We run a crop-spraying contracting network with our own repair workshops. We need an agricultural spray drone with four or more rotors that field crews can carry on a farm truck, fill at the field edge and mend themselves.

1. Quantity: 500 a year.
2. Carry 72 litres (72 kg) of liquid per flight. Full thrust must be at least 1.5 times the loaded weight.
3. Hover with a full tank for 0.09 hours on one battery, at about 20 kW. Our chargers are for 66.6 V nominal. One person changes the battery by hand.
4. Spray at least 20 litres a minute in all, with drop size adjustable in flight. Show the liquid left to within 2 litres.
5. Weigh no more than 80 kg empty, with battery, so that four people can lift it.
6. With the rotors turning, stay within a 3.5 m square. For transport, pack into 1.2 m wide, 1.3 m long and 0.9 m high, by one person without tools. It must refuse to start unless it is fully opened and secured.
7. Survive a landing at three times the loaded weight, and stand with a full tank on a 10 degree slope.
8. Live with dust, crop chemicals and hosing down; electrics to IP56.
9. Follow a planned path accurately, detect obstacles all round and work in the dark.
10. Blades, rotor motors, pumps and spray heads must each be replaceable with hand tools. The liquid filter must come out for cleaning while the tank still holds liquid.

The maker is a general equipment builder with machining, sheet-metal, welding and electronics assembly in house, and regular suppliers of castings, forgings, extrusions, plastic and rubber mouldings, composites, springs, gears, coatings and standard parts.

---

**What the numbers ask**

1. I plan on 79 kg empty. With 72 kg of liquid that makes 151 kg, or 1,481 N: 370 N a rotor with four rotors. I size each for 570 N, so the thrust reserve is 2,280 / 1,481 = 1.54.
2. The structural cases are full thrust at all four rotors, and a landing at three times the loaded weight, about 1.1 kN at each of four leg tops.

**Four large rotors or six smaller ones**

3. Six rotors in a 3.5 m square, 100 mm apart, could be 1.1 m across: 5.7 m² of disc. Four of 1,422 mm give 6.35 m² and need two fewer motors, arms and hinges. I take four, but the machine can't fly home on three, and that hazard stays open. The flight software must therefore fence its path off from people and roads, by twice what it would fall and slide, and slow down where there is less room. At 8 m/s and 5 m up, with 0.5 s until the motors are cut, 1 s of fall and a friction of 0.5, that is 2 × (8 × 1.5 + 8² / 9.81) = 37 m. Whether the factor of two covers what the other three rotors do has to be tried.
4. Larger rotors would fit the square, but a blade must lie back along its arm when packed. Each blade reaches 669 mm from its pivot; the arm is 760 mm from joint to rotor.
5. Ideal hover power is 1,481 N × 9.8 m/s = 14.5 kW. The 20 kW allowance would need 72 % efficiency overall. I count on 61 %, which makes it 23.7 kW.
6. Each hub teeters 6.5 degrees either way on an 8 mm pin, and its blades pivot on M8 screws with 12 mm steel sleeves. At 2,400 rpm a 240 g blade with its centre of mass at 0.3 m pulls with 4.5 kN, or 62 MPa in the screw in double shear.

**Where the liquid and the battery sit**

7. The tank drops between two side rails, its shoulder resting on four load cells. The battery stands behind it. Under the tank there isn't height for a 300 mm battery; above, it would block the filler.
8. The tank's middle is 73 mm ahead of the rotors' centre. If the dry machine balances at that centre, a full tank moves the centre of mass 72 × 73 / 151 = 35 mm, which the rotors trim with 4 % more thrust in front.
9. The battery is 18 cells, 66.6 V and 35 Ah: 2.33 kWh, or 0.098 h at 23.7 kW, so 0.09 h leaves 8 % in it. One of 30 Ah, though 2.2 kg lighter, would be flat after 0.086 h. This one weighs 15.4 kg. It slides down onto a blade connector, and two hand plungers lock it.

**Arms that fold past each other**

10. The front arms start at 432 mm and the rear at 528 mm. Their hinges lean 10 and 6 degrees about the tubes, so the outer ends of the folded front arms drop to about 285 mm and those of the rear arms rise to about 640 mm. The front arms fold first.
11. Full thrust bends the joint with 570 × 0.76 = 433 N m. A 45 × 40 mm carbon tube sees 114 MPa at its socket's mouth. The socket grips 73 mm of it, glued and pegged.
12. A threaded collar could lock the joint, but dirt would stop it and a half-turned one looks shut. I use a lever with two hooks. Acting alone against the upper stop screw, 71 mm away, the lower hook would carry 6.1 kN; with the hinge's help I estimate 4.4 kN. The lever shuts 2.5 degrees past dead centre, and a spring clip holds it.
13. One switch senses the arm, another the shut lever. Both must answer before the motors arm.

**A frame for bending and twist**

14. Rails and beams share one closed 80 × 20 mm extrusion in 6061-T6, lapped on four corner posts with M8 screws. Rotor lift bends each member with at most 570 × 0.85 = 485 N m; the stress peaks at about 36 MPa, at the beams' post screws. The wall on the posts, the roof and the floor are 6 mm thick; the inner wall is 3 mm.
15. The landing hoops are 25 × 2 mm tube on a 422 mm track.

**Rotor drive**

16. A direct-drive outrunner needs no reducer. Hover is at about 1,935 rpm; 5.92 kW a rotor, less 12 % electrical loss, is 25.7 N m. A stator 36 mm long is rated at 24 N m, so I take 40 mm: in proportion, 26.7 rated. Full thrust needs about 40 N m against 45 peak. The margin in hover is thin, and the full tank's trim would use it up: 26.8 N m in front. Unless the balance comes out better, the motors need a longer stator.
17. The shaft runs in two 6004 bearings. Each controller sits on its arm, in a finned die casting.

**Spray that can change its drops**

18. A pressure nozzle ties drop size to flow. A spinning disc sets it by speed, so one hangs under each rear rotor. Flinging 12 litres a minute at 7,500 rpm takes 0.2 × 785 × 0.036² = 0.20 N m; the motor gives 0.25.
19. Each disc has its own pump and flowmeter. The strainer holds a foot valve open. Unscrewing it lets the valve close after 5 mm, within the 10 mm thread.
20. Wetted parts are mainly HDPE, acetal, PP, FKM and stainless steel. The spray heads' necks are anodised aluminium.

**Current, leads and sensing**

21. Hover draws about 360 A through two 70 mm² leads to copper bars under the nose. Each arm takes about a quarter of it through 16 mm² leads.
22. At each hinge the loom hangs in a bight that pays out through a bell-mouthed liner. An elastic cord draws it back, and a rubber clamp in the tube keeps the pull off the plugs.
23. Bought units cover item 9: two RTK antennas, all-round radar, camera, compass and leg lamps. The flight controller's tray stands on gel mounts.

**Making 500 a year**

- Extruded, sawn and machined: rails, beams, posts, forks, motor mounts, leg sockets, power case.
- Forged and milled in 7075-T6: arm sockets and latch levers, 2,000 of each.
- Die cast: controller cases. Draft and even walls shape them.
- Rotationally moulded: the tank, a large hollow in modest numbers.
- Injection moulded: nose covers, pod guards, tray, impellers, discs.
- Laser cut, some folded: deck, battery cradle, brackets, copper bars.
- Turned: shafts, bells, pins, spray-head bodies. Bent: hoops and stalks.
- Die cut: flat rubber seals and clamps.
- Bought: carbon tubes, balanced blades, stators, magnets, bearings, battery, pump motors, valves, sensors.

**Assembly and service**

1. Build the landing gear with radar, lamps and compass.
2. Screw on rails, posts and beams, then load cells and battery bay.
3. Fit the forks, then the arms with motors, controllers and spray heads.
4. Fit the power case, electronics and nose covers.
5. Lower in the tank with its pumps and screw it to its seats on the load cells.
6. Fit antennas, hubs and blades; slide in the battery.

A blade comes off with one screw and its jam nut, a pump motor with four screws. Once the pod guards are off, four screws free a spray head and four a rotor motor; on a rear arm the spray head has to come off first. An arm tube is glued into its socket, so the two are replaced together and the loom is drawn, which is slower.

**Check against the brief**

1. Volume: the processes are chosen for 500 a year; whether they suit it isn't shown until moulds, dies and pieces are costed.
2. Payload: met; the tank holds 76 litres to the brim. Thrust reserve: 1.54 by calculation, to be tested; held level with the centre of mass 35 mm ahead it would be only 1.48, so the dry machine's balance has to be worked out first.
3. Hover time: 2.33 kWh / 23.7 kW = 0.098 h by calculation, to be tested. Hover power: missed, at 23.7 kW where about 20 is asked. At the same efficiency 20 kW lifts 135 kg, so 16 kg would have to come out of the empty machine; where has to be worked out. Would 23.7 kW in hover suit you instead? Battery change: met, 15.4 kg lifted by its handle after two plungers are pulled by hand.
4. Flow: 24 litres a minute intended, to be tested. Drop size is set by disc speed, which can be changed in flight over CAN; the drops have to be measured. Two litres is 0.5 % of the load cells' combined range: to be tested.
5. Mass: 79 kg by a tally, only 1 kg under the limit, and so rough a tally can be out by more than that: to be weighed. The pieces make 74.8 kg. To them come 12.5 m of 16 mm² lead at 0.17 kg/m, 1.8 m of 70 mm² lead at 0.72 kg/m, and about 0.9 kg of thin leads and hoses.
6. Open: met, about 3.14 m. Folded: met, about 1.0 × 1.1 × 0.8 m, arm by arm with a hand lever on each. Start interlock: met for the arms and their levers, provided the software heeds the switches; missed for the blades, which nothing senses and which swing out as the rotor speeds up. A sensor on each pod must see both blades in line with the hub in a slow first turn, for folded ones cross the pod too, or the controller must stop the start; its reach has to be worked out.
7. Landing: to be tested; about 134 MPa in the hoops if the load enters at the outer feet. Slope: met; even with the centre of mass at 600 mm it tips at 19 degrees.
8. IP56: to be tested for the sealed units and for the open boards in the nose; missed for the rotor motors, which are open for cooling. Coated windings alone would leave the wire to dust and jets, so the stators are potted and the bearings have a rubber seal on each side; whether that is enough, and how it changes the cooling, has to be measured. The battery's blade connector has no sealing rating and must be tested too. The spray heads' spindles leave through a 0.3 mm gap, so their bearings need rubber seals and a jet test. Crop chemicals: not shown; the wetted parts have to be soaked in your products, and the necks made of stainless steel if they pit.
9. Path, obstacles, darkness: equipment fitted, to be tested.
10. Repair: met, with the screws and nuts named under service. Filter: met, as the foot valve shuts 5 mm before the strainer leaves its thread.

Two more weak spots. The discs' spindles end 72 mm above the ground, so stubble or a tilted landing can reach them; shorter stalks or a guard must be drawn. A spray head on its stalk sways at roughly 65 Hz, and in loaded hover the blades pass at 64.5 Hz; the stalk must be shortened or stiffened until it sways above the 80 Hz of full thrust, and then shake tested.

The model that follows has no blade sensors yet. They hold up its release for flight, and so do the motors' cooling and their protection from dust and jets, the machine's balance, the trial of the fence, and the changed stalks with their shake test.

design.py (build123d, millimetres) builds the pieces and their assembly, and ends with product, the parts list, where each made piece names the folder of its shop programs. Its other words: bodies: what moves as one, the first standing still; joins: how the copies of a body hold; joints: a tree, each at 0 in the pose drawn; stops: copies that meet at the end of a range; followers: pushed along until they touch; cables: drawn only; order: each copy with the way it comes from, and how far; show: about six seconds of the product at work; bends: pressed aside as the other moves; carries: the load of its use; yearly: how many are made in a year; spec: the ratings, loads, sizes and flows of such a product; drives: what moves each axis; tools: tool points with their payload; balances: it walks, flies, swims or balances. Part 1 of 5:

FILE: design.py
"""Four-rotor spray drone with a 72 litre tank. The nose points to -y."""
import contextlib
import functools
import math
from bisect import bisect
from itertools import accumulate

from build123d import *


# ---- Layout. An arm's frame: x along the tube from the joint face, z up, square to the tube.
ROOT_X, ROOT_Y = 237, 404  # middle of each arm's joint face
ARM_ANGLE, ARM = 36, 760  # from the cross axis; joint face to rotor
FRONT_Z, REAR_Z = 432, 528
FRONT_RISE, REAR_RISE = 3.5, -6
FRONT_ROLL, REAR_ROLL = -10, 6  # of the hinges about their tubes, so that the arms pass over each other when folded
CORNERS = [(1, -1), (-1, -1), (1, 1), (-1, 1)]
CORNER_NAMES = ["front right", "front left", "rear right", "rear left"]
PITCH = {3: 0.5, 4: 0.7, 5: 0.8, 6: 1.0, 8: 1.25, 10: 1.0, 16: 1.5, 24: 1.5, 30: 1.5}  # ISO 261; from M10 they are fine
CLEAR = {3: 3.4, 4: 4.5, 5: 5.5, 6: 6.6, 8: 9.0}  # ISO 273
LEAD_IN, GASKET, SQUEEZED = 0.4, 1.5, 1.2  # a flat gasket, as cut and between its stops
RUBBER_GRIP = 0.5  # a hole in rubber is this much smaller than the lead that it seals or holds
CLINCH_HOLE, STANDOFF_HOLE = {4: 5.4, 5: 6.4}, {3: 4.2, 4: 7.1}
THIN_SHEET, SHEET, THICK_SHEET, PLATE, THICK_PLATE, BOARD = 1.52, 2.28, 3.04, 6.35, 9.53, 1.6

# ---- Arm hinge and latch. The hinge's frame is the arm's, turned over where needed so that the pin lies at +y.
JOINT_H, FORK_L, FORK_BACK, FORK_SIDE = 72, 40, 30, 26
HINGE_Y, HINGE_PIN, LUG_R, LUG_H, LUG_CORNER, FOLD = 46, 12, 15, 42, 3, 120
BUSH_WALL, LUG_PLAY, MILL_R = 1, 0.03, 6.5  # the pin's nut draws the fork shut on the bushes, so that a folded arm stays
JOINT_GAP, TAKE_UP_Z, TAKE_UP_L = 0.3, 27, 12  # two set screws bridge the gap, and take up the play of the latch
CABLE_BORE, CABLE_MOUTH = 30, 4
LINER_D, LINER_NECK, LINER_BELL = 34, -61.5, 8  # it lines the post's bore, and rounds its inner mouth
LINER_BARB, LINER_SEAT = (0.5, 1.8), (36, 2)  # the barb's height and length, and the counterbore that it snaps into
SWITCH_AT, SWITCH_D, SWITCH_L, SWITCH_WAY = (-26, -42), 6.5, 25, 9  # under the tip of the lever's hook: it answers only to an arm that is out
GRIP_SWITCH_L, GRIP_SWITCH_GAP = 16, 0.6  # in the collar, under the grip: it answers only within 0.6 degrees of shut, past dead centre and behind the catch
FORK_BOLTS, FORK_BOLT_SEAT = [(y, z) for y in (-16, 12) for z in (-26, 26)], 22
FORK_DOWELS, DOWEL_D, DOWEL_L = [(-2, z) for z in (-26, 26)], 6, 20
LATCH_Y, KEEPER_X, LEVER_X, LATCH_PIN, EAR_R, EAR_IN = -38, -14, 38, 10, 10, 20
TUBE_D, TUBE_BORE, GLUE = 45, 40, 0.1
SOCKET_D, SOCKET_L, SOCKET_FLANGE, PEG_X, PEG = 53, 88, 15, 72, 5
CHEEK_IN, CHEEK_OUT, HOOK_W, HOOK_BACK, LEVER_END, LEVER_OPEN, LEVER_SPAN = 36.4, 51.7, 14, -14, 215, 50, 100  # the hook's back bends under the arm's lift; opened, it passes the hinge cap
GRIP_IN, GRIP_HALF, FORGE_DRAFT = -36, 11, 3
CHEEK_STOCK, CHEEK_END, CHEEK_CORNER = 3, 68, 10  # the cheeks are forged thicker, and milled inside as far as they run on fork and socket
HOOK_LEAN = 2.5  # the lever shuts this far past dead centre, so that the arm's load holds it shut
COLLAR_X, COLLAR_L, COLLAR_WALL, COLLAR_PAD, COLLAR_SCREWS = 196, 28, 2.5, 30, (-8, 8)
CATCH_T, CATCH_R, CATCH_L = 0.61, 2.5, 24
PIN_HEAD, PIN_HEAD_H, PIN_KEY, PIN_THREAD, PIN_RELIEF = 18, 4, 16, 14, 2
CAP_NECK, CAP_DOME, CAP_H, CAP_WALL = 38, 62, 39, 2.2

# ---- Frame: hollow rails and beams, lapped on four corner posts
RAIL_H, RAIL_W, RAIL_WALL, RAIL_ROOF = 80, 20, 3, 6
LAP_WALL, RAIL_FLOOR = 6, 6  # the wall that is screwed to the posts, and the floor: with the roof they pass the frame's twist into the screws
LAP_HOLE, KEY_HOLES = 8.2, {5: 9.5, 6: 11, 8: 14}  # a screw's head passes the far wall, and clamps the near one
RAIL_X, RAIL_Z, RAIL_HALF, BEAM_Y, BEAM_HALF = 214, 460, 335, 398, 165
POST_LEG, POST_RAIL_END, POST_BEAM_END, PAD_OUT, PAD_IN, POST_SEAT = 14, 285, 120, 35.5, 58, (160, 120)
RAIL_BOLTS = [(y, z) for y in (297, 323) for z in (-25, 25)]
BEAM_BOLTS = [(x, z) for x in (130, 154) for z in (-25, 25)]
DECK_BOLTS, GRIP_BOLTS = [(x, z) for x in (-105, 105) for z in (-12, 24)], [(x, 29) for x in (-142, -28, 28, 142)]
CELL_X, CELL_Y, CELL_BOLTS, SEAT_BOLTS = 204, 236, (-61, -46), (-7, 7)  # load cells, from the tank's middle
BOSS_AT, BOSS_D, BOSS_PLAY, BOSS_WASHER = (-25, -24), 18, 1.5, (30, 6.4, 1.5)  # from a load cell: the tank's bosses stand in its seats, and are screwed down
BATTERY_Y, BATTERY_SIZE, BATTERY_Z = 293, (272, 158, 300), 321
CRADLE_HALF, CRADLE_Y, CRADLE_BOLTS = 140, (240, 328), (255, 310)
GUIDE_SIZE, GUIDE_Z, GUIDE_BOLTS = (23, 30, 150), 410, (-60, 60)
PLUNGER_Z, PLUNGER_D, PLUNGER_THREAD, PLUNGER_PIN, PLUNGER_TRAVEL = 380, 16, 26, 8, 8  # one on each side of the battery
MAST_AT, MAST_KEY, MAST_L, MAST_STUD, RTK_H = (180, 398), 10, 60, 8, 52  # on the rear posts, behind the tank: the RTK antennas look over it
COMPASS_DEPTH = 26  # it sits on the raised middle of the left hoop, far from the heavy leads
PLUG_SIZE, PLUG_BOLTS = (110, 36, 24), (-46, 46)

LEG_D, LEG_WALL, LEG_BEND, LEG_LEAN, LEG_SPLAY, LEG_LEAD_IN = 25, 2, 65, 4.5, 21, 0.8
TRACK, HOOP_Y, LEG_TOP_Y, HOOP_ARCH = 422, -25, 215, [(205, 0), (125, 75)]
HEEL_RISE, HEEL_SPLAY = 170, 60  # under its tee the rear leg kinks back, so that the drone stands firm with only its front arms folded
FOOT_D, FOOT_L, FOOT_Y, FOOT_SLOT = 38, 50, (-262, 262, 343), 20
BLOCK_HALF, BLOCK_TONGUE, TEE_L, LEG_SOCKET_L = 17.5, 50, 44, 52
BLOCK_CORE, BLOCK_BORE = 24.6, 25.2  # as extruded, and bored to slide on the anodised leg
LEG_FLANGE, LEG_SOCKET_BOLTS = (7, 28), [(y, z) for y in (-21.5, 21.5) for z in (-17, 17)]
BRACE_Z, BRACE_D, BRACE_HOLE, BRACE_END, BRACE_BOLT = 245, 24, 24.2, 14, 34
LAMP_Z, LAMP_SIZE, LAMP_AHEAD, LAMP_BOLT, LAMP_CLAMP_L = 144, (53, 24, 93), 33, 20, 30
RADAR_D, RADAR_H, RADAR_AHEAD, RADAR_DROP, RADAR_MOUNT_L, RADAR_PLATE, RADAR_BEND = 82, 108, 38, 65, 100, 4.76, 7.5
RADAR_TONGUE, RADAR_SCREWS, RADAR_SCREW_Z, RADAR_RIB = (-2, 5, -32), (-43, 0, 43), -25, (34, 26)  # under the sleeve: its faces and its end; the rib's reach and height
RADAR_SEAMS, RADAR_BORE, RADAR_SLIT = (-22, -91), 24.4, 4  # the cross bolts draw the slit sleeve shut on the brace
LAMP_LEDS = [(x, z) for x in (-12, 12) for z in (-29, -14.5, 0, 14.5, 29)]
RADAR_BOLTS, RADAR_CROSS_BOLTS = [(x, y) for x in (-18, 18) for y in (-10, 10)], (-26, 26)

# ---- Motor mount and controller, about the motor's axis at the height of the tube
MOUNT_ENDS, TUBE_END, DECK_TOP, DECK_T, MOUNT_WALL = (-236, 44), -166, 30, 5, 3
CLAMP_L, CLAMP_GAP, CLAMP_EAR, CLAMP_EAR_T, CAP_EAR_T, CLAMP_Y = 68, 1, 37, 8, 5, 31
CLAMP_BOLTS, MOUNT_PEG_X, ANTENNA_PAD, ANTENNA_L = (-224, -180), -192, 31, 175
STALK_BOLTS, STALK_EAR = [(x, y) for x in (-34, 34) for y in (-31, 31)], 22
MOUNT_WEB, MOUNT_WINDOWS = 22, [(-164, -120, 19.5), (-106, -58, 17)]  # from, to and half the width; the supply plug stands in the first
ESC_X, ESC_SIZE, ESC_BODY, ESC_FLANGE, ESC_WALL, ESC_FIN, ESC_FIN_PITCH = -188, (140, 70, 28.5), (132, 55, 23), 3.5, 2.5, 2.6, 6
ESC_BOLTS = [(x, y) for x in (-36, 45) for y in (-31.5, 31.5)]
ESC_BOARD, ESC_BOARD_T, ESC_BOARD_Z, ESC_POSTS = (124, 48), 2, 3, [(x, y) for x in (-57, 57) for y in (-20, 20)]
FET_X, FET_Y, FET_BODY = (8.5, 24.5), (-15, 0, 15), (10.6, 10.1, 2.3)  # low and high side of each phase, on both faces of the board
FET_FEET, SHUNT_X, SHUNT_BODY = (13.5, 10.3, 0.5), -3, (7.4, 3.6, 1.3)
ESC_TROUGH, GAP_PAD_X, GAP_PAD = (-3, 33), 13.2, (36, 45, 3.2)  # there the finned roof comes down on the transistors' pad
SUPPLY_X, SUPPLY_NOSE, SUPPLY_FLANGE, SUPPLY_SPIGOT = 43, (17, 36, 18), (23, 43), (13, 32, 14)
SUPPLY_CONTACT, SUPPLY_POLES, SUPPLY_PLUG, SUPPLY_CRIMP = 8, (-9, 9), (-16, 11, 16), 20  # the plug's body: from, to and height; each lead goes so far into its seal and crimp
SUPPLY_PINS, CAN_PINS, SUPPLY_PIN, PHASE_PIN, CAN_PIN = [(44, -8), (44, 8)], [(38, -8), (38, 8)], 5.5, 4.5, 0.7
PHASE_X, PHASE_Y, PHASE_Z, PHASE_HOLE, PHASE_BUSH_L = 57, (-11, 0, 11), 10, 9, 5
PHASE_BLOCK, PHASE_SHROUD = (-7, 5, 31.5), 1.5  # about its pins: from, to and width; the contacts end so far inside it

# ---- Motor
MOTOR_D, MOTOR_H, RING_Z, RING_BORE, MAGNET_BORE, POLES = 125, 68, (14, 59), 119, 113.2, 40
STATOR_D, STATOR_BORE, STATOR_Z, SLOTS = 112, 74, (16, 56), 36
FOOT_PLATE_D, FOOT_PLATE_H, MOTOR_BOLTS = 108, 10, [(x, y) for x in (-12, 12) for y in (-31, 31)]
LEAD_BLOCK, LEAD_BLOCK_HALF, LEAD_BLOCK_Y, LEAD_BLOCK_Z = (-66, -42.5), 13.5, (-8, 0, 8), 5  # it holds the phase leads in a notch of the base, clear of the magnet ring
COOLING_HOLES, COOLING_D = [(side * 29 * math.cos(math.radians(a)), 29 * math.sin(math.radians(a))) for side in (1, -1) for a in (-35, 0, 35)], 11
SHAFT_D, BEARING_D, BEARING_W, BEARING_Z, BEARING_LIP = 20, 42, 12, (-2, 41), 37  # 6004
SPACER_D, SHAFT_HEAD, SHAFT_HEAD_Z, RETAINER_T, PRESS = 25, 28, (71, 77), 3, 0.05
BELL_UNDER, BELL_BOSS, BELL_TOP, VENTS, VENT_W, VENT_R = 63.5, 70, 75, 18, 13, 52

# ---- Teetering hub, from the bell's top
YOKE_HALF, YOKE_W, YOKE_GAP, YOKE_SHOULDER, TEETER_Z, TEETER_PIN, TEETER = 21.5, 60, 34, 25, 47, 8, 6.5
YOKE_BOLTS, TOWER_R = [(x, y) for x in (-15, 15) for y in (-23.5, 23.5)], 10
HOLDER_W, BLADE_DROP, JAW_GAP, JAW_TOP, JAW_BOTTOM, JAW_ROOT, JAW_LEAD_IN = 31.8, 17, 14, 6, 8, 22, (2.5, 1)
ROTOR_TURN = [-15, 5, 172, 207]  # of the raised blade, from the arm
STOW_TUCK = 8  # folded, the front blades lie this much nearer the tank, clear of the rear arms' antennas
BLADE_LAG = [(-5, 4), (5, -4), (3, -10), (-5, 7)]

# ---- Atomizer
STALK_WALL, STALK_KNEE, STALK_BEND, STALK_L, SPIGOT_L = 2, 80, 120, 119, 20
CAN_D, CAN_L, CAN_BORE, CAN_MOUTH, CAN_CEILING, SMALL_STATOR = 53, 84, 43, 47, -14, (46, 26, 30)
CAN_SEAMS, CAN_SEAM, CAN_THROAT, CAN_BUSH_L = (-44, -63), 0.8, 10, 8
NECK_D, NECK_FLANGE, NECK_END, NECK_SPIGOT = 40, 14, -152, 9
SPINDLE_D, SHAFT_FLAT, SHAFT_NUT_END, SPINDLE_COLLAR, SMALL_BEARING, SMALL_BEARING_Z = 6, 2.5, 9, 9, (19, 6), (-124, -81)  # 626
SPINDLE_SEAT = 6.007  # m5
FEED_Z, FEED_R, FEED_D, VALVE_R, VALVE_TOP, HOSE_CLIP_Z = -139, 9.5, 7, 41, -8, 92
PORT_FACE, PORT_SPOT, PORT_THREAD, PORT_DEPTH, VALVE_STEM, PORT_SEAL = 18, 17, 8.5, 11, 8.5, (16, 10.7, 1.5)  # M10x1, with a spot face for its bonded seal
DISC_D, DISC_Z, DISC_T, DISC_DISH, DISC_VANES, VANE_H, DISC_EYE, DISC_HUB, DISC_SEAT = 72, -169, 2.5, 6, 18, 3, 34, 15.5, 7

# ---- Blade, from its bolt: place along it, chord, leading edge, pitch, thickness, rise.
BLADE_BOLT, BLADE_EYE, BLADE_ROOT, BLADE_SLEEVE, BLADE_SWING = 42, 32, 12, 12, [(-102, 107), (-90, 99)]
BLADE_ROWS = [(0, 28, 14, 0, 11, 0), (24, 28, 14, 0, 11, 0), (55, 44, 18, 14, 11, 2), (90, 74, 27, 21, 11, 3.5), (135, 88, 31, 21, 11, 5), (200, 92, 33, 18, 10.5, 9),
              (290, 86, 30, 15.5, 9.2, 15), (390, 77, 26, 13, 7.8, 21), (490, 67, 22, 11, 6.4, 26), (580, 56, 18, 9.5, 5, 28), (640, 46, 13, 9, 3.6, 29), (669, 22, -2, 8.5, 2.2, 29)]
BLADE_CAMBER, BLADE_EDGE = 0.045, 0.9  # with pitch and thickness, for 570 N a rotor at 2,400 rpm and no flutter to 4,000

# ---- Pod guard, about the motor's axis at the height of the tube.
POD_R, POD_TOP, POD_KEEL, POD_TAIL, POD_WALL, POD_MOUTH = 82, 60, -52, -165, 2.5, 65
POD_SCREWS = [(31, 33.5, 38), (-24, 33.5, 38)]  # along, up, and how far from the middle the boss ends; so low that the bosses pass under the windings
POD_BOSS, POD_WELL, POD_FLOOR = 13, 8.5, 3
POD_INTAKE, POD_INTAKE_Z = (9, 25), (15, -19)  # in the outer end: half its width at the top and the bottom, and their heights
POD_RECESS, POD_RECESS_AT = (16, 8, 0.7), (-93, 22)
DECK_HALF, STALK_D = 38, 30

# ---- Nose: place, half width, bottom
NOSE_ROWS = [(-612, 196, 320, 480), (-500, 214, 317.5, 520), (-455, 220, 316, 535), (-360, 225, 313, 551)]
NOSE_DOME, NOSE_MID, NOSE_FULL, NOSE_WALL = 70, 398, (4, 6), 2.5
NOSE_RIDGES = [(0, 4, 0.11), (0.27, 9, 0.07), (0.71, 27, 0.085)]  # across, height at the back, width
SEAM_Z, SEAM_SLOPE, SEAM_GAP = 381, 2, 0.3
NOTCH = (150, -472, 370, 506)  # for the hinges: from x, from y, bottom, top
EYE = [(100, 431, 1.5), (128, 420, 25), (160, 424, 40), (188, 452, 50), (190, 492, 1.5), (172, 459, 50), (140, 444, 60)]
LOW_LAMP = [(60, 330, 1.5), (137, 330, 3), (148, 347, 1.5), (70, 347, 3)]
CAMERA_WINDOW = (38, 24, 340)  # width, height, middle
LENS_PLAY, LENS_RIM, LENS_BACK = 0.1, 3, 4
HOOD_SCREW, CHIN_SCREW, SIDE_SCREW_Y, SIDE_SCREW_Z, SIDE_PAD = (146, 398), (75, 358), -492, (420, 372), 4
CASE_HALF, CASE_Y, CASE_Z, CASE_LID_H = 113, (-538, -420), (285, 398), 12
CASE_WALL, CASE_FIN, CASE_FINS = 3, (9, 2.6), 20

# ---- Inside the nose
CASE_BOLTS, SEAL_X, SEAL_H, SEAL_T = [(x, y) for x in (-107, 107) for y in (-523, -426)], (6, 94), 44, 6  # a cable seal lies on each side of the back wall's middle post
LID_BOLTS = CASE_BOLTS + [(-50, -523), (50, -523), (0, -426)]  # so close that the gasket can't bow the lid
BAR_SIZE, BAR_Y, BAR_Z, BAR_TAPS, BAR_FEET = (206, 20), (-506, -480), 294, (-67, -37, 17, 52, 82), (-96, 96)
NOSE_DECK_HALF, NOSE_DECK_T, BULKHEAD_Y, BULKHEAD_HALF, BULKHEAD_Z, WING_Z = 118, 3.42, -548, 163, (330, 462), (361, 432)
DECK_FLANGE_TOP, GUSSET_TIP, GUSSET_IN = 466, (-535, 12), 0.6  # a gusset on each edge of the deck ties it to its flange: its tip's place and height
BULKHEAD_BOLTS, CONVERTER_BOLTS, DECK_GROMMET, GROMMET_HOLE = [(x, 417) for x in (-70, 70)], [(x, -492) for x in (-32, 32)], (0, -444), 20
COVER_STANDOFF, BOARD_STANDOFF, CAMERA_BOLTS = 20, 6, (-10, 10)
LAMP_BOARD, LAMP_BOARD_HOLES, LAMP_BOARDS = (60, 18), (-25, 25), [(side * x, z) for x, z in ((104, 341), (118, 439)) for side in (1, -1)]
TRAY_HALF, TRAY_Y, TRAY_Z, TRAY_WALL, TRAY_RIB, DAMPER = 108, (-537, -412), 438, 2.2, 6, 15
DAMPERS = [(x, y) for x in (-85, 85) for y in (-512, -448)]  # of gel, so soft that the tray swings at 15 Hz, under the slowest rotor
CONTROLLER_AT, RADIO_AT, MODULE_EARS = (0, -485), (56, -485), (-39, 39)
SPRAY_BOARD, SPRAY_BOARD_AT, SPRAY_BOARD_HOLES = (76, 88), (-68, -488), [(x, y) for x in (-33, 33) for y in (-39, 39)]
LAMP_PLUG, SPRAY_PLUGS = (0, -3.6), {"SUPPLY": (-25, 37.5), "CAN": (16, 37.5)}
SPRAY_PLUGS |= {name: (33.5, 24 - 13 * k) for k, name in enumerate(("VALVE_R", "VALVE_L", "LAMP_R", "LAMP_L", "NOSE_LAMPS"))}
SPRAY_PLUGS |= {name: (-30.5, 20 - 12 * k) for k, name in enumerate(("FLOW_R", "FLOW_L", "LEVEL"))}
SPRAY_PLUGS |= {f"SCALE_{name}": (12 - 12.5 * k, -36) for k, name in enumerate(("FRONT_R", "REAR_R", "REAR_L", "FRONT_L"))}

# ---- Tank: height, half width, half length
TANK_Y, TANK_WALL = -73, 3.5
TANK_LOW = [(252, 78, 78, 70), (266, 132, 210, 55), (294, 152, 258, 45), (532, 155, 261, 45)]
TANK_HIGH = [(532, 212, 280, 50), (659, 212, 280, 50), (697, 130, 255, 50)]  # it holds 76 litres: 72, and 5 % of air
HOLLOW_R, HOLLOW_DEPTH, HOLLOW_Z = 80, 11, (440, 474)  # beside each front leg socket, so that the full tank bulges clear of it
COLLAR_D, COLLAR_TOP, FILL_BORE, SUMP_BORE, TANK_EDGE = 240, 723, 172, 80, 8
FILL_D, FILL_TOP, FILL_PITCH, FILL_FLANGE, FILL_SCREWS = 190, 738.5, 4, (220, 3), (8, 104, 22.5)
LID_D, LID_WALL, LID_SKIRT, LID_LUGS, LID_LUG = 208, 2.5, 728, (-52, 52), (48, 34, 19)
BREATHERS, BREATHER_D = (3, 12, 90), 7  # they let in the 24 L a minute that the pumps draw
SENSOR_AT, SENSOR_H, SENSOR_STEM, PLINTH_W, PLINTH_EDGE = (-146, 0, 695), 8, 13, 32, 5  # it looks plumb down from a level plinth
BASKET_D, BASKET_H, BASKET_RIM, BASKET_WALL = (168, 150), 70, (179, 2.5), 1.5  # it hangs in the lid ring

# ---- Sump and pumps
SUMP_BOTTOM, SUMP_RING_BORE, SUMP_PLATE_D, SUMP_PLATE_T, SUMP_SCREWS, SUMP_INSERT, PUMP_GASKET_D = 234, 74, 114, 6, (6, 49), (6, 5, 8), 56
SUMP_CORD, SUMP_REBATE = 2.5, (40.1, 1.95)  # the O-ring, and the radius and depth of its rebate in the sump ring
STRAINER_D, STRAINER_L, STRAINER_THREAD, STRAINER_CAP, STRAINER_WINGS, STRAINER_BAR = 24, 56, (30, 10), (38, 4, 12), 50, 3
FOOT_THREAD, FOOT_BORE, FOOT_CAGE, FOOT_SEAT, POPPET, POPPET_STEM, POPPET_LIFT = 24, 18, (29, 18), 2, (21, 3), 4, 5  # the foot valve in the sump plate
G_THREE_EIGHTHS, COCK_THREAD, COCK_KEY, COCK_L, COCK_BORE, COCK_PLUG, COCK_TAIL = 16.66, 9, 20, 26, 8, 13, 18  # ISO 228
PUMP_SIZE, PUMP_DROP, PUMP_INLET, PUMP_EYE, CHAMBER, OUTLET = (84, 64, 64), 34, 20, 18, (46, 22), (29, 11)
PUMP_BOLTS, PUMP_MOTOR_BOLTS, G_QUARTER = [(x, y) for x in (-10, 10) for y in (-16, 16)], [(y, z) for y in (-24, 24) for z in (-23, 23)], 13.16  # ISO 228
PUMP_SPIGOT, CHAMBER_MOUTH, IMPELLER_D, IMPELLER_H, IMPELLER_VANES, IMPELLER_HUB = 6, 0.8, 42, 14, 6, 10
PUMP_SHAFT, PUMP_COLLAR = 8, 12  # the nut clamps the hub between a washer and this collar

# ---- Bought units and leads
KEEPER_L, WINDING, CELL_BAR, CELL_GAP, PLUG_POLES, LUG_RISE = 100, 5.5, 19, 0.5, (16, -16), 12
PUMP_MOTOR, PUMP_FLANGE, PUMP_GLAND, IMPELLER_SEAT, FLOWMETER_L = (48, 84), 6, 38, 7, 64
POWER_MODULE, MODULE_L, MODULE_EAR_T, CAMERA_L, DRIVER = (84, 56, 24), 64, 2, 26, (40, 12)
MAIN_RACE, SMALL_RACE = 27, 10.2
HEAVY_LEAD, ARM_LEAD, PHASE_LEAD, BUS_LEAD, THIN_LEAD, SWITCH_LEAD, COAX, HOSE = 14.5, 7.5, 6, 4.5, 3, 2, 2, 12
LUG_PALMS, FUSE, FUSE_TAG = {HEAVY_LEAD: (17, 4, 8), ARM_LEAD: (12, 2, 6)}, (12, 44), (-12, 1.5)  # a palm's width, thickness and screw
LUG_BARRELS = {HEAVY_LEAD: (50, 24), ARM_LEAD: (32, 14)}  # how far a barrel reaches from its screw, and how much lead it crimps
LANES = {"plus": (-4.2, 9.5, ARM_LEAD), "minus": (4.2, 9.5, ARM_LEAD), "hose": (5, -6, HOSE), "bus": (-1, 3, BUS_LEAD), "disc": (-9, 1, BUS_LEAD), "valve": (-9.5, -5, THIN_LEAD),
         "antenna": (-4, -11, COAX), "switch": (9, 2.5, SWITCH_LEAD)}  # across, up and diameter, in an arm's bores
LANE_ENDS = {"plus": (-9, 5.5), "minus": (9, 5.5), "bus": (0, 8), "switch": (0, 2), "hose": (7, -11.5), "disc": (-7, -8), "valve": (-12, -10)}  # at the tube's outer end: into the plug, or under it
POST_MOUTH, FREE_LENGTH, BIGHT = -64, 130, 110  # between the post and the clamp a lead is free to draw out of its bight when the arm folds
RETURN_CORD, CORD_TIE = 6, 95  # an elastic cord, tied to each loom this far under its liner, pulls with 15 N and draws it back when the arm is unfolded
LOOM_X, LOOM_CLAMP_T, LOOM_NOTCHES = 250, 10, {"switch": 0, "bus": 30, "minus": 70, "plus": 110, "disc": 165, "valve": 205, "antenna": 245, "hose": 315}  # degrees round the clamp's rim
GRIP_REACH, GRIP_LAP, GRIP_T, GRIP_Z = 180, 18, 6, 478  # behind the front beam; below, each lead's place in it: across, and diameter
OVER_BEAM = {"disc": (12, BUS_LEAD), "pump": (20, BUS_LEAD), "antenna": (35, COAX), "RTK": (40, COAX), "rear bus": (46, BUS_LEAD), "rear switch": (53, THIN_LEAD), "front bus": (60, BUS_LEAD), "front switch": (68, THIN_LEAD),
             "flow": (75, THIN_LEAD), "valve": (82, THIN_LEAD), "lamp": (100, THIN_LEAD), "front scale": (107, THIN_LEAD), "rear scale": (114, THIN_LEAD)}
RADAR_WAY, LEVEL_WAY, BATTERY_WAY, COMPASS_WAY = (3.5, THIN_LEAD), (-91, THIN_LEAD), (91, THIN_LEAD), (-3.5, THIN_LEAD)


# ---------------------------------------------------------------- sketches and holes

UP = (Align.CENTER, Align.CENTER, Align.MIN)
DOWN = (Align.CENTER, Align.CENTER, Align.MAX)
X, Y, Z = Vector(1, 0, 0), Vector(0, 1, 0), Vector(0, 0, 1)
sin, cos, tan = (lambda a, f=f: f(math.radians(a)) for f in (math.sin, math.cos, math.tan))


def outline(corners, plane=Plane.XY, inset=0):
    """A sketch from corners (x, y) or (x, y, radius), drawn in by inset all round."""
    if sum(a[0] * b[1] - b[0] * a[1] for a, b in zip(corners, corners[1:] + corners[:1])) < 0:
        corners = corners[::-1]
    points, arcs = [Vector(c[0], c[1]) for c in corners], []
    for k, (p, corner) in enumerate(zip(points, corners)):
        come, go = (p - points[k - 1]).normalized(), (points[(k + 1) % len(points)] - p).normalized()
        turn = math.atan2(come.cross(go).Z, come.dot(go))
        inward, side = Z.cross((come + go).normalized()), math.copysign(1, turn)
        p += inward * (inset / math.cos(turn / 2))
        r = max(corner[2] - side * inset, 0) if len(corner) > 2 else 0
        reach = r * abs(math.tan(turn / 2))
        arcs.append((p - come * reach, p + inward * (side * r * (1 / math.cos(turn / 2) - 1)), p + go * reach))
    edges = []
    for arc, after in zip(arcs, arcs[1:] + arcs[:1]):
        if (arc[2] - arc[0]).length > 1e-6:
            edges.append(Edge.make_three_point_arc(*arc))
        if (after[0] - arc[2]).length > 1e-6:
            edges.append(Edge.make_line(arc[2], after[0]))
    return plane * Face(Wire(edges))


def rect(x0, x1, y0, y1, r=0):
    return [(x, y, r) if r else (x, y) for x, y in ((x0, y0), (x1, y0), (x1, y1), (x0, y1))]


def centred(width, height, r=0):
    return rect(-width / 2, width / 2, -height / 2, height / 2, r)


def lifted(points, z):
    return [(x, y, z) for x, y in points]


def both_sides(half):
    """The corners of a sketch that is symmetric about its second axis."""
    return half + [(-c[0], *c[1:]) for c in half[::-1] if c[0]]


def both_halves(half):
    """The corners of a sketch that is symmetric about its first axis."""
    return half + [(c[0], -c[1], *c[2:]) for c in half[::-1] if c[1]]


def ring(count, r, start=0):
    return [(r * cos(start + 360 * k / count), r * sin(start + 360 * k / count)) for k in range(count)]


def seat(point, way):
    """The place of a screw or hole that starts at point and goes in along way."""
    way = Vector(way).normalized()
    return Plane(Vector(point), x_dir=(Y if abs(way.X) > 0.7 else X).cross(way).cross(way) * -1, z_dir=-way).location


def turned(corners):
    revolve(outline(corners, Plane.XZ), Axis.Z)


def rod(d, start, end, at=(0, 0), mode=Mode.ADD):
    with Locations((*at, min(start, end))):
        Cylinder(d / 2, abs(end - start), align=UP, mode=mode)


def drill(points, way, d, depth):
    with Locations(*(seat(p, way) for p in points)):
        Cylinder(d / 2, depth, align=DOWN, mode=Mode.SUBTRACT)


def drill_blind(points, way, d, depth):
    hole = Solid.revolve(outline([(0, 0), (d / 2, 0), (d / 2, -depth), (0, -depth - d / 2 / tan(59))], Plane.XZ), 360, Axis.Z)
    add([seat(p, way) * hole for p in points], mode=Mode.SUBTRACT)


def tap_blind(points, way, d, depth):
    """A blind thread, with its tap drill three pitches deeper."""
    core, deep = round(d - PITCH[d] + 0.01, 1) / 2, depth + 3 * PITCH[d]
    hole = Solid.revolve(outline([(0, 0), (d / 2, 0), (d / 2, -depth), (core, -depth), (core, -deep), (0, -deep - core / tan(59))], Plane.XZ), 360, Axis.Z)
    add([seat(p, way) * hole for p in points], mode=Mode.SUBTRACT)


def lead_in(point, way, d, size):
    """Chamfers the mouth of a bore."""
    add(Solid.make_cone(d / 2 + size, d / 2, size, Plane(Vector(point), z_dir=way)), mode=Mode.SUBTRACT)


def taper(point, way, d, length, draft=0.5):
    """A boss or core pin that is d across at point and grows along way."""
    return Solid.make_cone(d / 2, d / 2 + length * tan(draft), length, Plane(Vector(point), z_dir=Vector(way)))


def screw_well(point, way):
    """The hole for an M4 screw in a moulded boss that ends at point."""
    return taper(Vector(point) + way * POD_FLOOR, way, POD_WELL, 90).fuse(taper(Vector(point) - way, way, CLEAR[4], POD_FLOOR + 2))


def slab(corners, plane, start, end, inset=0):
    return Solid.extrude(outline(corners, plane.offset(start), inset), plane.z_dir * (end - start))


def drafted(corners, plane, length, draft, inset=0):
    """A sketch drawn out along its plane's normal, narrowing by the draft."""
    return Solid.make_loft([outline(corners, plane.offset(h), inset + h * tan(draft)).outer_wire() for h in (0, length)], ruled=True)


def common(first, *others):
    for other in others:
        first = Compound(first.intersect(other).solids())
    return first


def strip(line, thickness, radius, plane):
    """The edge of a bent sheet, from its mid-line."""
    points, sides = [Vector(*p) for p in line], ([], [])
    ways = [(b - a).normalized() for a, b in zip(points, points[1:])]
    for p, come, go in zip(points, ways[:1] + ways, ways + ways[-1:]):
        turn = math.atan2(come.cross(go).Z, come.dot(go))
        for corners, side in zip(sides, (1, -1)):
            q = p + Z.cross((come + go).normalized()) * (side * thickness / 2 / math.cos(turn / 2))
            corners.append((q.X, q.Y, radius + thickness * (side * turn < 0)) if turn else (q.X, q.Y))
    return outline(sides[0] + sides[1][::-1], plane)


def point_of(place, *point):
    return (place * Pos(*point)).position


def way_of(place, way):
    return point_of(place, *way) - place.position


# ---------------------------------------------------------------- nose

def nose_section(y, half, z0, z1):
    """The outline across the nose at y; the ridges grow toward the back."""
    grown, edges = max(0, (y - NOSE_ROWS[0][0] - NOSE_DOME) / (NOSE_ROWS[-1][0] - NOSE_ROWS[0][0] - NOSE_DOME)) ** 1.5, []
    for high, power, count in zip((z1 - NOSE_MID, z0 - NOSE_MID), NOSE_FULL, (40, 20)):
        turns = [k * math.pi / 400 for k in range(401)]
        fine = [Vector(half * math.copysign(abs(math.cos(t)) ** (2 / power), math.cos(t)), y, NOSE_MID + high * (abs(math.sin(t)) ** (2 / power) if 0 < k < 400 else 0)) for k, t in enumerate(turns)]
        run = [0, *accumulate((b - a).length for a, b in zip(fine, fine[1:]))]
        spots = [(bisect(run, s := run[-1] * k / count) - 1, s) for k in range(1, count)]
        points = [fine[0], *(fine[i] + (fine[i + 1] - fine[i]) * ((s - run[i]) / (run[i + 1] - run[i])) for i, s in spots), fine[-1]]
        if high > 0:
            points[1:-1] = [p + Z * (grown * sum(h * math.exp(-((abs(p.X) / half - at) / w) ** 2) for at, h, w in NOSE_RIDGES)) for p in points[1:-1]]
        ways = [Z * math.copysign(run[-1] / count, way * high) for way in (1, -1)]
        edges.append(Edge.make_spline(points, ways, parameters=list(range(count + 1)), scale=False))
    return Wire(edges)


def even(rows, count):
    """Rows at even steps, on curves that pass through the given ones and never overshoot them."""
    steps = [math.hypot(b[0] - a[0], max(abs(v - u) for u, v in zip(a[1:], b[1:]))) for a, b in zip(rows, rows[1:])]
    rates = [[(v - u) / h for u, v in zip(a, b)] for a, b, h in zip(rows, rows[1:], steps)]
    slopes = [rates[0], *([2 * p * q / (p + q) if p * q > 0 else 0 for p, q in zip(a, b)] for a, b in zip(rates, rates[1:])), rates[-1]]
    out = []
    for i in range(count):
        s, k = i * sum(steps) / (count - 1), 0
        while k < len(steps) - 1 and s > steps[k]:
            s, k = s - steps[k], k + 1
        t, h = s / steps[k], steps[k]
        out.append([(1 + 2 * t) * (1 - t) ** 2 * a + t * (1 - t) ** 2 * h * p + t * t * (3 - 2 * t) * b + t * t * (t - 1) * h * q for a, b, p, q in zip(rows[k], rows[k + 1], slopes[k], slopes[k + 1])])
    return out


@functools.cache
def nose_body(wall=0):
    """The nose as one solid, or the room that lies wall inside it."""
    (tip, half, z0, z1), *rest = NOSE_ROWS
    dome = [(tip + NOSE_DOME * (1 - math.sqrt(1 - f * f)) * 0.93 + NOSE_DOME * 0.07 * f, half * f, NOSE_MID + (z0 - NOSE_MID) * f, NOSE_MID + (z1 - NOSE_MID) * f) for f in (0.1, 0.3, 0.5, 0.7, 0.85, 0.94)]
    rows = even(dome + rest, 22)
    if wall:
        outer, rows = rows, []
        for k, (y, half, z0, z1) in enumerate(outer):
            a, b = outer[max(k - 1, 0)], outer[min(k + 1, len(outer) - 1)]
            lean = [math.atan2(abs(b[i] - a[i]), b[0] - a[0]) for i in (1, 2, 3)]
            back = math.sin(lean[2])
            side, low, top = (wall * (1 - back * math.sin(t)) / math.cos(t) for t in lean)
            rows.append((y + wall * back + (k == len(outer) - 1), half - side, z0 + low, z1 - top))
    return Solid.make_loft([nose_section(*row) for row in rows])


def below_seam(gap=0):
    front, back = NOSE_ROWS[0][0] - 100, NOSE_ROWS[-1][0] + 100
    return slab([(front, 200), (back, 200), *((y, SEAM_Z + gap + (y - NOSE_ROWS[0][0]) * tan(SEAM_SLOPE)) for y in (back, front))], Plane.YZ, -400, 400)


def hinge_notches():
    x, y, bottom, top = NOTCH
    corners = [(y, bottom + 8, 20), (y + 200, bottom - 3), (y + 200, top + 3), (y, top - 8, 30)]
    return [slab(corners, Plane.YZ, side * x, side * 400) for side in (1, -1)]


def window(corners, side=1, inset=0):
    """It narrows toward the front."""
    return drafted([(side * c[0], *c[1:]) for c in corners], Plane.XZ.offset(440), 200, 0.7, inset - 1.6)


def chin_windows():
    width, height, middle = CAMERA_WINDOW
    return [window(LOW_LAMP), window(LOW_LAMP, -1), window(rect(-width / 2, width / 2, middle - height / 2, middle + height / 2, 2))]


@functools.cache
def nose_shell():
    return nose_body().cut(nose_body(NOSE_WALL)).cut(*hinge_notches())


def case_notch():
    return slab(both_sides([(0, CASE_Y[0] - 3), (CASE_HALF + 2, CASE_Y[0] - 3, 5), (CASE_HALF + 8, NOSE_ROWS[-1][0] + 100)]), Plane.XY, 200, 345)


def cover_seats(screw):
    return [Vector(side * screw[0], BULKHEAD_Y - COVER_STANDOFF, screw[1]) for side in (1, -1)]


@functools.cache
def side_screw(z, side=1):
    """Where a side screw meets the nose, and the way in."""
    point, normal = max(nose_body().faces().sort_by(SortBy.AREA)[-2:], key=lambda f: f.center().Z * (z - NOSE_MID)).find_intersection_points(Axis((400, SIDE_SCREW_Y, z), -X))[0]
    return Vector(side * point.X, point.Y, point.Z), Vector(-side * abs(normal.X), abs(normal.Y), 0).normalized()


def cover_fixings(screw, side_z):
    add([common(taper(p, -Y, POD_BOSS, 60), nose_body(NOSE_WALL / 2)) for p in cover_seats(screw)])
    add([screw_well(p, -Y) for p in cover_seats(screw)], mode=Mode.SUBTRACT)
    for point, way in (side_screw(side_z, side) for side in (1, -1) if side_z):
        drill([point - way], way, CLEAR[4], 6)


@functools.cache
def make_hood(side_z=SIDE_SCREW_Z[0]):
    with BuildPart() as hood:
        add(nose_shell())
        add(below_seam(SEAM_GAP), mode=Mode.SUBTRACT)
        add([window(EYE, side) for side in (1, -1)], mode=Mode.SUBTRACT)
        cover_fixings(HOOD_SCREW, side_z)
    return hood.part


@functools.cache
def make_chin(side_z=SIDE_SCREW_Z[1]):
    with BuildPart() as chin:
        add(nose_shell())
        add(below_seam(), mode=Mode.INTERSECT)
        add([case_notch(), *chin_windows()], mode=Mode.SUBTRACT)
        cover_fixings(CHIN_SCREW, side_z)
    return chin.part


@functools.cache
def behind_lens(upper):
    """The low lens would run out to a feather edge on its sill, so a step blunts it."""
    room = nose_body(LENS_BACK)
    sill = room.intersect(outline(rect(-300, 300, -700, -450), Plane.XY.offset(LOW_LAMP[0][1] + 1.5))).faces()[0]
    return room if upper else room.fuse(Solid.extrude(sill, -Z * 5))


@functools.cache
def make_lens(upper, side=1):
    """Flush in its window, with a rim that is glued behind the cover."""
    corners = EYE if upper else LOW_LAMP
    with BuildPart() as lens:
        if side < 0:
            add(mirror(make_lens(upper), Plane.YZ, mode=Mode.PRIVATE))
        else:
            add(common(window(corners if upper else [(x, max(z, LOW_LAMP[0][1] + LENS_RIM + 1), r) for x, z, r in corners], inset=-LENS_RIM), nose_body(NOSE_WALL + LENS_PLAY)))
            add(common(window(corners, inset=LENS_PLAY), nose_body()))
            add(behind_lens(upper), mode=Mode.SUBTRACT)
    return lens.part


# ---------------------------------------------------------------- tank

def tank_loft(rows, moves, wall):
    """moves: how far each row rises and narrows, in walls, on the inside."""
    return Solid.make_loft([outline(rect(-w, w, -l, l, r), Plane.XY.offset(z + up * wall), narrow * wall).outer_wire() for (z, w, l, r), (up, narrow) in zip(rows, moves)], ruled=True)


def tank_hollow(side, wall):
    r, (low, high) = HOLLOW_R + wall, HOLLOW_Z
    at = Pos(side * (TANK_LOW[-1][1] - HOLLOW_DEPTH + HOLLOW_R), HOOP_Y - LEG_TOP_Y - TANK_Y, 0) * Rot(0, 0, 90 - 90 * side)
    return at * Solid.revolve(outline([(0, low - r), (r, low - r, r), (r, high + r, r), (0, high + r)], Plane.XZ), 360, Axis.Z)


def tank_plinth(wall):
    """A level spur in the roof's slope."""
    x, y, z = SENSOR_AT
    with BuildPart() as plinth:
        extrude(outline(rect(x - PLINTH_W / 2, 0, y - PLINTH_W / 2, y + PLINTH_W / 2, PLINTH_W / 2 - 1), Plane.XY.offset(TANK_HIGH[1][0]), wall), z - wall - TANK_HIGH[1][0])
        fillet(plinth.edges().group_by(Axis.Z)[-1], PLINTH_EDGE - wall)
    return plinth.part


@functools.cache
def tank_body(wall=0):
    """The tank as it leaves the mould, still shut; or the room inside."""
    shoulder, roof, collar = TANK_HIGH[0][0] + wall, TANK_HIGH[-1][0] - wall, COLLAR_TOP - wall
    with BuildPart() as body:
        add([tank_loft(TANK_LOW, [(1, 0.1), (0.92, 0.5), (0.48, 1), (1, 1)], wall), tank_loft(TANK_HIGH, [(1, 1), (-0.5, 1), (-1, 0.38)], wall)])
        with Locations((0, 0, roof)):
            Cylinder(COLLAR_D / 2 - wall, collar - roof, align=UP)
        level = [e for e in body.edges() if e.bounding_box().size.Z < 0.01]
        hollow = [e for e in level if abs(e.center().Z - shoulder) < 0.1 and abs(e.center().X) < TANK_LOW[-1][1] + 1 and abs(e.center().Y) < TANK_LOW[-1][2] + 1 or abs(e.center().Z - roof) < 0.1 and e.is_closed]
        fillet([e for e in level if e not in hollow], TANK_EDGE - wall)
        fillet([e for e in body.edges() if any((e.center() - h.center()).length < 0.01 for h in hollow)], TANK_EDGE + wall)
        add(tank_plinth(wall))
        add([tank_hollow(side, wall) for side in (1, -1)], mode=Mode.SUBTRACT)
    return body.part


@functools.cache
def make_tank():
    with BuildPart() as tank:
        add(tank_body())
        add(tank_body(TANK_WALL), mode=Mode.SUBTRACT)
        drill([(0, 0, TANK_LOW[0][0])], Z, SUMP_BORE, TANK_WALL)
        drill([(0, 0, COLLAR_TOP)], -Z, FILL_BORE, TANK_WALL)
        drill(lifted(ring(*FILL_SCREWS), COLLAR_TOP), -Z, CLEAR[4], TANK_WALL)
        drill([SENSOR_AT], -Z, CLEAR[8], TANK_WALL)
    return tank.part


# ---------------------------------------------------------------- pod guard

POD_PARTING = Plane((0, -5, 0), x_dir=X, z_dir=Y)  # its second axis points down


@functools.cache
def pod_body(wall=0):
    """Half the pod as one solid: a barrel with facets below, a shoulder and a tail."""
    barrel = Solid.revolve(outline([(-wall, -70), (POD_R, -70), (POD_R, POD_TOP - 24, 30), (POD_MOUTH + 4, POD_TOP, 5), (-wall, POD_TOP + 3)], Plane.XZ, wall), 360, Axis.Z)
    facets = slab(both_sides([(0, POD_KEEL - 1), (32, POD_KEEL, 10), (POD_R + 10, 12), (POD_R + 10, 80)]), Plane.YZ, -100, 100, wall)
    ends = drafted([(100, -80), (100, 14), (50, 2 - POD_KEEL, 10), (-52, 2 - POD_KEEL, 10), (-100, 14), (-100, -80)], POD_PARTING, 110, 1.5, wall)
    plan = slab(both_halves([(POD_TAIL - 1.5, 0), (POD_TAIL, 42, 6), (-100, 47, 100), (-30, 66)]), Plane.XY, -60, 80, wall)
    section = slab(both_sides([(0, -35), (30, -34, 8), (50, -6, 20), (70, 5), (70, 30), (42, POD_TOP - 3, 8), (0, POD_TOP - 1.5)]), Plane.YZ, -200, 0, wall)
    side = drafted([(0, 50), (POD_TAIL + 40, 50), (POD_TAIL - 8, 16), (POD_TAIL - 8, -32), (-124, -32), (-90, -70), (0, -70)], POD_PARTING, 110, 1.5, wall)
    return common(barrel, facets, ends).fuse(common(plan, section, side))


def pod_openings():
    """For the rotor, the controller and mount, the tube, the atomizer's stalk, and the cooling air."""
    vents = [slab([(x - 2.2, -1), (x + 2.2, -1), (x + 1.7, 22, 1.5), (x - 1.7, 22, 1.5)], Plane.XY, -70, -25) for x in (57, 65, 73)]
    (narrow, wide), (top, bottom) = POD_INTAKE, POD_INTAKE_Z
    return [Solid.make_cylinder(POD_MOUTH, 40, Plane.XY.offset(POD_TOP - 15)),
            slab([(-1, top), (narrow, top - 1, 5), (wide, bottom + 1, 3), (-1, bottom)], Plane.YZ, POD_R - 20, POD_R + 10),
            slab([(POD_TAIL - 10, -1), (-105, -1), (-108, DECK_HALF + 0.5, 4), (POD_TAIL - 10, DECK_HALF + 0.5)], Plane.XY, 0, 80),
            Solid.make_cylinder(TUBE_D / 2 + 1, 40, Plane.YZ.offset(POD_TAIL - 10)),
            slab([(-27, -1), (47, -1), (44, STALK_D / 2 + 5, 15), (-25, STALK_D / 2 + 5, 15)], Plane.XY, POD_KEEL - 10, POD_KEEL + 10), *vents]


@functools.cache
def make_guard():
    with BuildPart() as guard:
        add(pod_body())
        add(pod_body(POD_WALL), mode=Mode.SUBTRACT)
        add([common(taper((x, y, z), Y, POD_BOSS, 90), pod_body(POD_WALL / 2)) for x, z, y in POD_SCREWS])
        add([screw_well((x, y, z), Y) for x, z, y in POD_SCREWS] + pod_openings(), mode=Mode.SUBTRACT)
        add(drafted(centred(*POD_RECESS[:2], 1.5), Plane((POD_RECESS_AT[0], 40, POD_RECESS_AT[1]), x_dir=X, z_dir=Y), 20, -2).cut(pod_body(POD_RECESS[2])), mode=Mode.SUBTRACT)
        split(bisect_by=Plane.ZX.offset(SEAM_GAP / 2), keep=Keep.TOP)
    return guard.part


def make_guard_mirrored():
    with BuildPart() as guard:
        add(mirror(make_guard(), Plane.XZ, mode=Mode.PRIVATE))
    return guard.part


# ---------------------------------------------------------------- blade

def blade_line(row, s):
    """The point of the mean line that lies the share s of the chord behind the leading edge."""
    x, chord, lead, pitch, thick, rise = row
    y = lead - s * chord
    return Vector(x, y, rise + y * tan(pitch) + 4 * BLADE_CAMBER * chord * s * (1 - s) * min(x / 90, 1))

def blade_section(row):
    """Back, nose, face and a blunt trailing edge. The neck is a full oval, the rest an airfoil."""
    shares, blunt = (0.035, 0.12, 0.3, 0.55, 0.8, 1), max(0, min(1, (90 - row[0]) / 66))
    half = [row[4] * ((1 - blunt) * 1.42 * math.sqrt(s) * (1 - s) ** 1.35 + blunt * 0.87 * math.sqrt(s * (1.08 - s))) + BLADE_EDGE / 2 * s for s in shares]
    back, face = ([blade_line(row, s) + Z * (side * h) for s, h in zip(shares, half)] for side in (1, -1))
    nose = Edge.make_bezier(back[0], *(blade_line(row, -0.0117) + Z * (side * half[0] * 0.55) for side in (1, -1)), face[0])
    return Wire([nose, *(Edge.make_spline(p, parameters=[math.sqrt(s) for s in shares]) for p in (back, face)), Edge.make_line(back[-1], face[-1])])


def blade_loft():
    """Neck, twist and outer blade, one loft each."""
    stations = even(BLADE_ROWS[1:], 55)
    spans = [BLADE_ROWS[:2], stations[0:13:2], stations[12::3]]
    lofts = [Solid.make_loft([blade_section(row) for row in span]) for span in spans]
    joints = [span[0][0] for span in spans[1:]]
    return Solid(Shell([f for body in lofts for f in body.faces() if not any(abs(f.center().X - x) < 1e-3 for x in joints)]))


@functools.cache
def make_blade():
    """Turns anticlockwise, seen from above. A pressed carbon laminate: neck and eye are solid, the airfoil has a foam core"""
    with BuildPart() as blade:
        add(blade_loft())
        Cylinder(BLADE_EYE / 2, BLADE_ROOT, rotation=(0, 0, 180))
        Cylinder(BLADE_SLEEVE / 2 + 0.1, 2 * BLADE_ROOT, mode=Mode.SUBTRACT)
    return blade.part


def make_blade_mirrored():
    with BuildPart() as blade:
        add(mirror(make_blade(), Plane.XZ, mode=Mode.PRIVATE))
    return blade.part


# ---------------------------------------------------------------- arm hinge and latch

def arm_place(k):
    sx, sy = CORNERS[k]
    heading = math.degrees(math.atan2(sy * sin(ARM_ANGLE), sx * cos(ARM_ANGLE)))
    return Pos(sx * ROOT_X, sy * ROOT_Y, FRONT_Z if sy < 0 else REAR_Z) * Rot(0, 0, heading) * Rot(0, -(FRONT_RISE if sy < 0 else REAR_RISE), 0)


ARMS = [arm_place(k) for k in range(4)]
HINGES = [arm * Rot(180 * (sx == sy) - sx * sy * (FRONT_ROLL if sy < 0 else REAR_ROLL), 0, 0) for arm, (sx, sy) in zip(ARMS, CORNERS)]
STOP_X = (LUG_R - LUG_CORNER) * math.sqrt(2) * cos(45 + FOLD) - LUG_CORNER  # where the lug's corner lands when the arm is folded
FACE_END, EAR_Y, FORK_GAP = HINGE_Y - LUG_R - MILL_R, LATCH_Y - EAR_R, LUG_H + 2 * (BUSH_WALL + LUG_PLAY)
FORK_PLAN = [(0, EAR_Y, 5), (0, HINGE_Y - LUG_R, 3), (LUG_R, HINGE_Y - LUG_R, 12), (LUG_R, HINGE_Y + LUG_R, LUG_R), (-24, HINGE_Y + LUG_R, 12), (-FORK_L, FORK_SIDE, 2),
             (-FORK_L, -FORK_BACK, 2), (SWITCH_AT[0] - SWITCH_WAY, EAR_Y, 8)]
LEVER_BACK = [Vector(8, -22), Vector(LEVER_X + 12, -27)]  # opened, it meets the head of a screw
LEVER_STOP = point_of(Pos(LEVER_X, LATCH_Y, JOINT_H / 2) * Rot(0, 0, -LEVER_OPEN) * Pos(-LEVER_X, -LATCH_Y), *(LEVER_BACK[0] * 0.7 + LEVER_BACK[1] * 0.3 + Z.cross(LEVER_BACK[1] - LEVER_BACK[0]).normalized() * 4.25))


def make_fork():
    with BuildPart() as fork:
        extrude(outline(FORK_PLAN), JOINT_H / 2, both=True)
        extrude(outline(rect(FACE_END - 2.5, 80, -FORK_GAP / 2, FORK_GAP / 2, 5), Plane.YZ.offset(STOP_X)), 40, mode=Mode.SUBTRACT)  # room for the lug
        drill([(0, 0, 0)], -X, CABLE_BORE, FORK_L)
        lead_in((0, 0, 0), -X, CABLE_BORE, CABLE_MOUTH)
        drill([(SWITCH_AT[0], EAR_Y, 0)], Y, SWITCH_WAY, -EAR_Y)
        drill([(*SWITCH_AT, JOINT_H / 2)], -Z, SWITCH_D + GLUE, JOINT_H / 2)
        drill([(0, y, z) for y, z in FORK_DOWELS], -X, DOWEL_D + 0.03, FORK_L)
        drill([(0, y, z) for y, z in FORK_BOLTS], -X, CLEAR[8], FORK_L)
        drill([(0, y, z) for y, z in FORK_BOLTS], -X, 14, FORK_BOLT_SEAT)
        drill([(0, HINGE_Y, JOINT_H / 2)], -Z, HINGE_PIN, JOINT_H)
        drill([(KEEPER_X, LATCH_Y, JOINT_H / 2)], -Z, LATCH_PIN + 0.03, JOINT_H)  # a bonded slip fit leaves no lasting stress across the grain
    return fork.part


SOCKET_FACE = both_halves([(EAR_Y, JOINT_H / 2, 4), (10, JOINT_H / 2, 12), (FACE_END - 0.5, LUG_H / 2, 10), (HINGE_Y + LUG_R, LUG_H / 2)])


def make_socket():
    """A forging, solution treated and aged to T6 before it is milled; so is the lever."""
    half, r, far = JOINT_H / 2, SOCKET_D / 2, HINGE_Y + LUG_R
    with BuildPart() as socket:
        extrude(outline(SOCKET_FACE, Plane.YZ), SOCKET_FLANGE, both=True)
        extrude(outline([(JOINT_GAP, EAR_Y), (SOCKET_FLANGE, EAR_Y), (LUG_R, far, LUG_CORNER), (-LUG_R, far, LUG_R), (-LUG_R, HINGE_Y - LUG_R, LUG_R - MILL_R), (JOINT_GAP, HINGE_Y - LUG_R, MILL_R)]), half, both=True, mode=Mode.INTERSECT)
        with BuildSketch(Plane.YZ.offset(SOCKET_FLANGE)):  # the lever's ears
            add(outline(both_halves([(-r, EAR_IN, 9.8), (EAR_Y, EAR_IN), (EAR_Y, half, 4), ((r - half * sin(50)) / cos(50), half, 10), (r * cos(50), r * sin(50))])))
        extrude(amount=LEVER_X + EAR_R - SOCKET_FLANGE)
        with Locations(Plane.YZ.offset(SOCKET_FLANGE)):
            Cylinder(r, SOCKET_L - SOCKET_FLANGE, align=UP)
        drill([(SOCKET_L, 0, 0)], -X, TUBE_D + 2 * GLUE, SOCKET_L - SOCKET_FLANGE)
        drill([(SOCKET_L, 0, 0)], -X, CABLE_BORE, SOCKET_L)
        lead_in((JOINT_GAP, 0, 0), X, CABLE_BORE, CABLE_MOUTH)
        drill([(0, HINGE_Y, half)], -Z, HINGE_PIN + 2 * BUSH_WALL, JOINT_H)
        drill([(LEVER_X, LATCH_Y, half)], -Z, LATCH_PIN + 0.03, JOINT_H)
        tap_blind([(JOINT_GAP, LATCH_Y, side * TAKE_UP_Z) for side in (1, -1)], X, 8, TAKE_UP_L + 2)
        drill([(PEG_X, 0, half)], -Z, PEG, JOINT_H)
        tap_blind([LEVER_STOP], -Z, 5, 9)
    return socket.part


HOOK_TIP = KEEPER_X - LATCH_PIN / 2 - HOOK_W
GRIP_REST = -COLLAR_PAD - CATCH_T - 1.65  # shut, the grip lies on the heads of the catch's screws
LEVER_PARTING = Plane.XZ.offset(-(EAR_Y + GRIP_IN) / 2)
WISHBONE = both_halves([(LEVER_END, GRIP_HALF, 8), (112, GRIP_HALF, 30), (56, CHEEK_OUT, 35), (HOOK_TIP, CHEEK_OUT, 3), (HOOK_TIP, CHEEK_IN - CHEEK_STOCK, 3), (63, CHEEK_IN - CHEEK_STOCK, 20), (114, 0, 10)])


def make_lever(machined=True):
    """A forged wishbone. The hook's straight flank draws the keeper in over the last ten degrees, and then goes over centre."""
    r = LATCH_PIN / 2
    flank = lambda y: (KEEPER_X - r / cos(HOOK_LEAN) - (y - LATCH_Y) * tan(HOOK_LEAN), y)
    with BuildPart() as lever:
        add([drafted(WISHBONE, Plane(LEVER_PARTING.origin, x_dir=X, z_dir=way), HOOK_BACK - EAR_Y, FORGE_DRAFT) for way in (Y, -Y)])
        extrude(outline([(HOOK_TIP - 1, EAR_Y, 5), (HOOK_TIP - 1, HOOK_BACK, 16), (-3, HOOK_BACK, 15), *((p.X, p.Y, 15) for p in LEVER_BACK), (LEVER_X + 26, GRIP_IN, 10),
                         (COLLAR_X - 34, GRIP_IN, 20), (COLLAR_X - 18, GRIP_REST, 20), (LEVER_END + 1, GRIP_REST), (LEVER_END + 1, EAR_Y)]), CHEEK_OUT + 1, both=True, mode=Mode.INTERSECT)
        if machined:
            extrude(outline(rect(HOOK_TIP - 2 * CHEEK_CORNER, CHEEK_END, -CHEEK_IN, CHEEK_IN, CHEEK_CORNER), LEVER_PARTING), 40, both=True, mode=Mode.SUBTRACT)
            extrude(outline([flank(EAR_Y - 1), (KEEPER_X + r + 3.5, EAR_Y - 1), (KEEPER_X + r + 1, LATCH_Y + r + 2, r), (*flank(LATCH_Y + r + 2), r)]), CHEEK_OUT + 1, both=True, mode=Mode.SUBTRACT)
            drill([(LEVER_X, LATCH_Y, CHEEK_OUT)], -Z, LATCH_PIN + 0.1, 2 * CHEEK_OUT)
            for side in (1, -1):  # spot faces
                drill([(LEVER_X, LATCH_Y, side * LEVER_SPAN / 2)], Z * side, 17, 2)
    return lever.part


def make_hinge_pin():
    r, end = HINGE_PIN / 2 - 0.015, -JOINT_H + 0.3
    with BuildPart() as pin:
        turned([(0, PIN_HEAD_H), (PIN_HEAD / 2 - 0.5, PIN_HEAD_H), (PIN_HEAD / 2, PIN_HEAD_H - 0.5), (PIN_HEAD / 2, 0), (r, 0), (r, end + 1), (r - 0.5, end), (3.1, end), (3.1, end - PIN_RELIEF), (4, end - PIN_RELIEF),
                (4, end - PIN_THREAD + 0.8), (3.2, end - PIN_THREAD), (0, end - PIN_THREAD)])
        with BuildSketch():  # a socket holds the head while the nut is set
            Circle(PIN_HEAD)
            RegularPolygon(PIN_KEY / 2, 6, major_radius=False, mode=Mode.SUBTRACT)
        extrude(amount=PIN_HEAD_H, mode=Mode.SUBTRACT)
        tap_blind([(0, 0, PIN_HEAD_H)], -Z, 4, 9)
    return pin.part
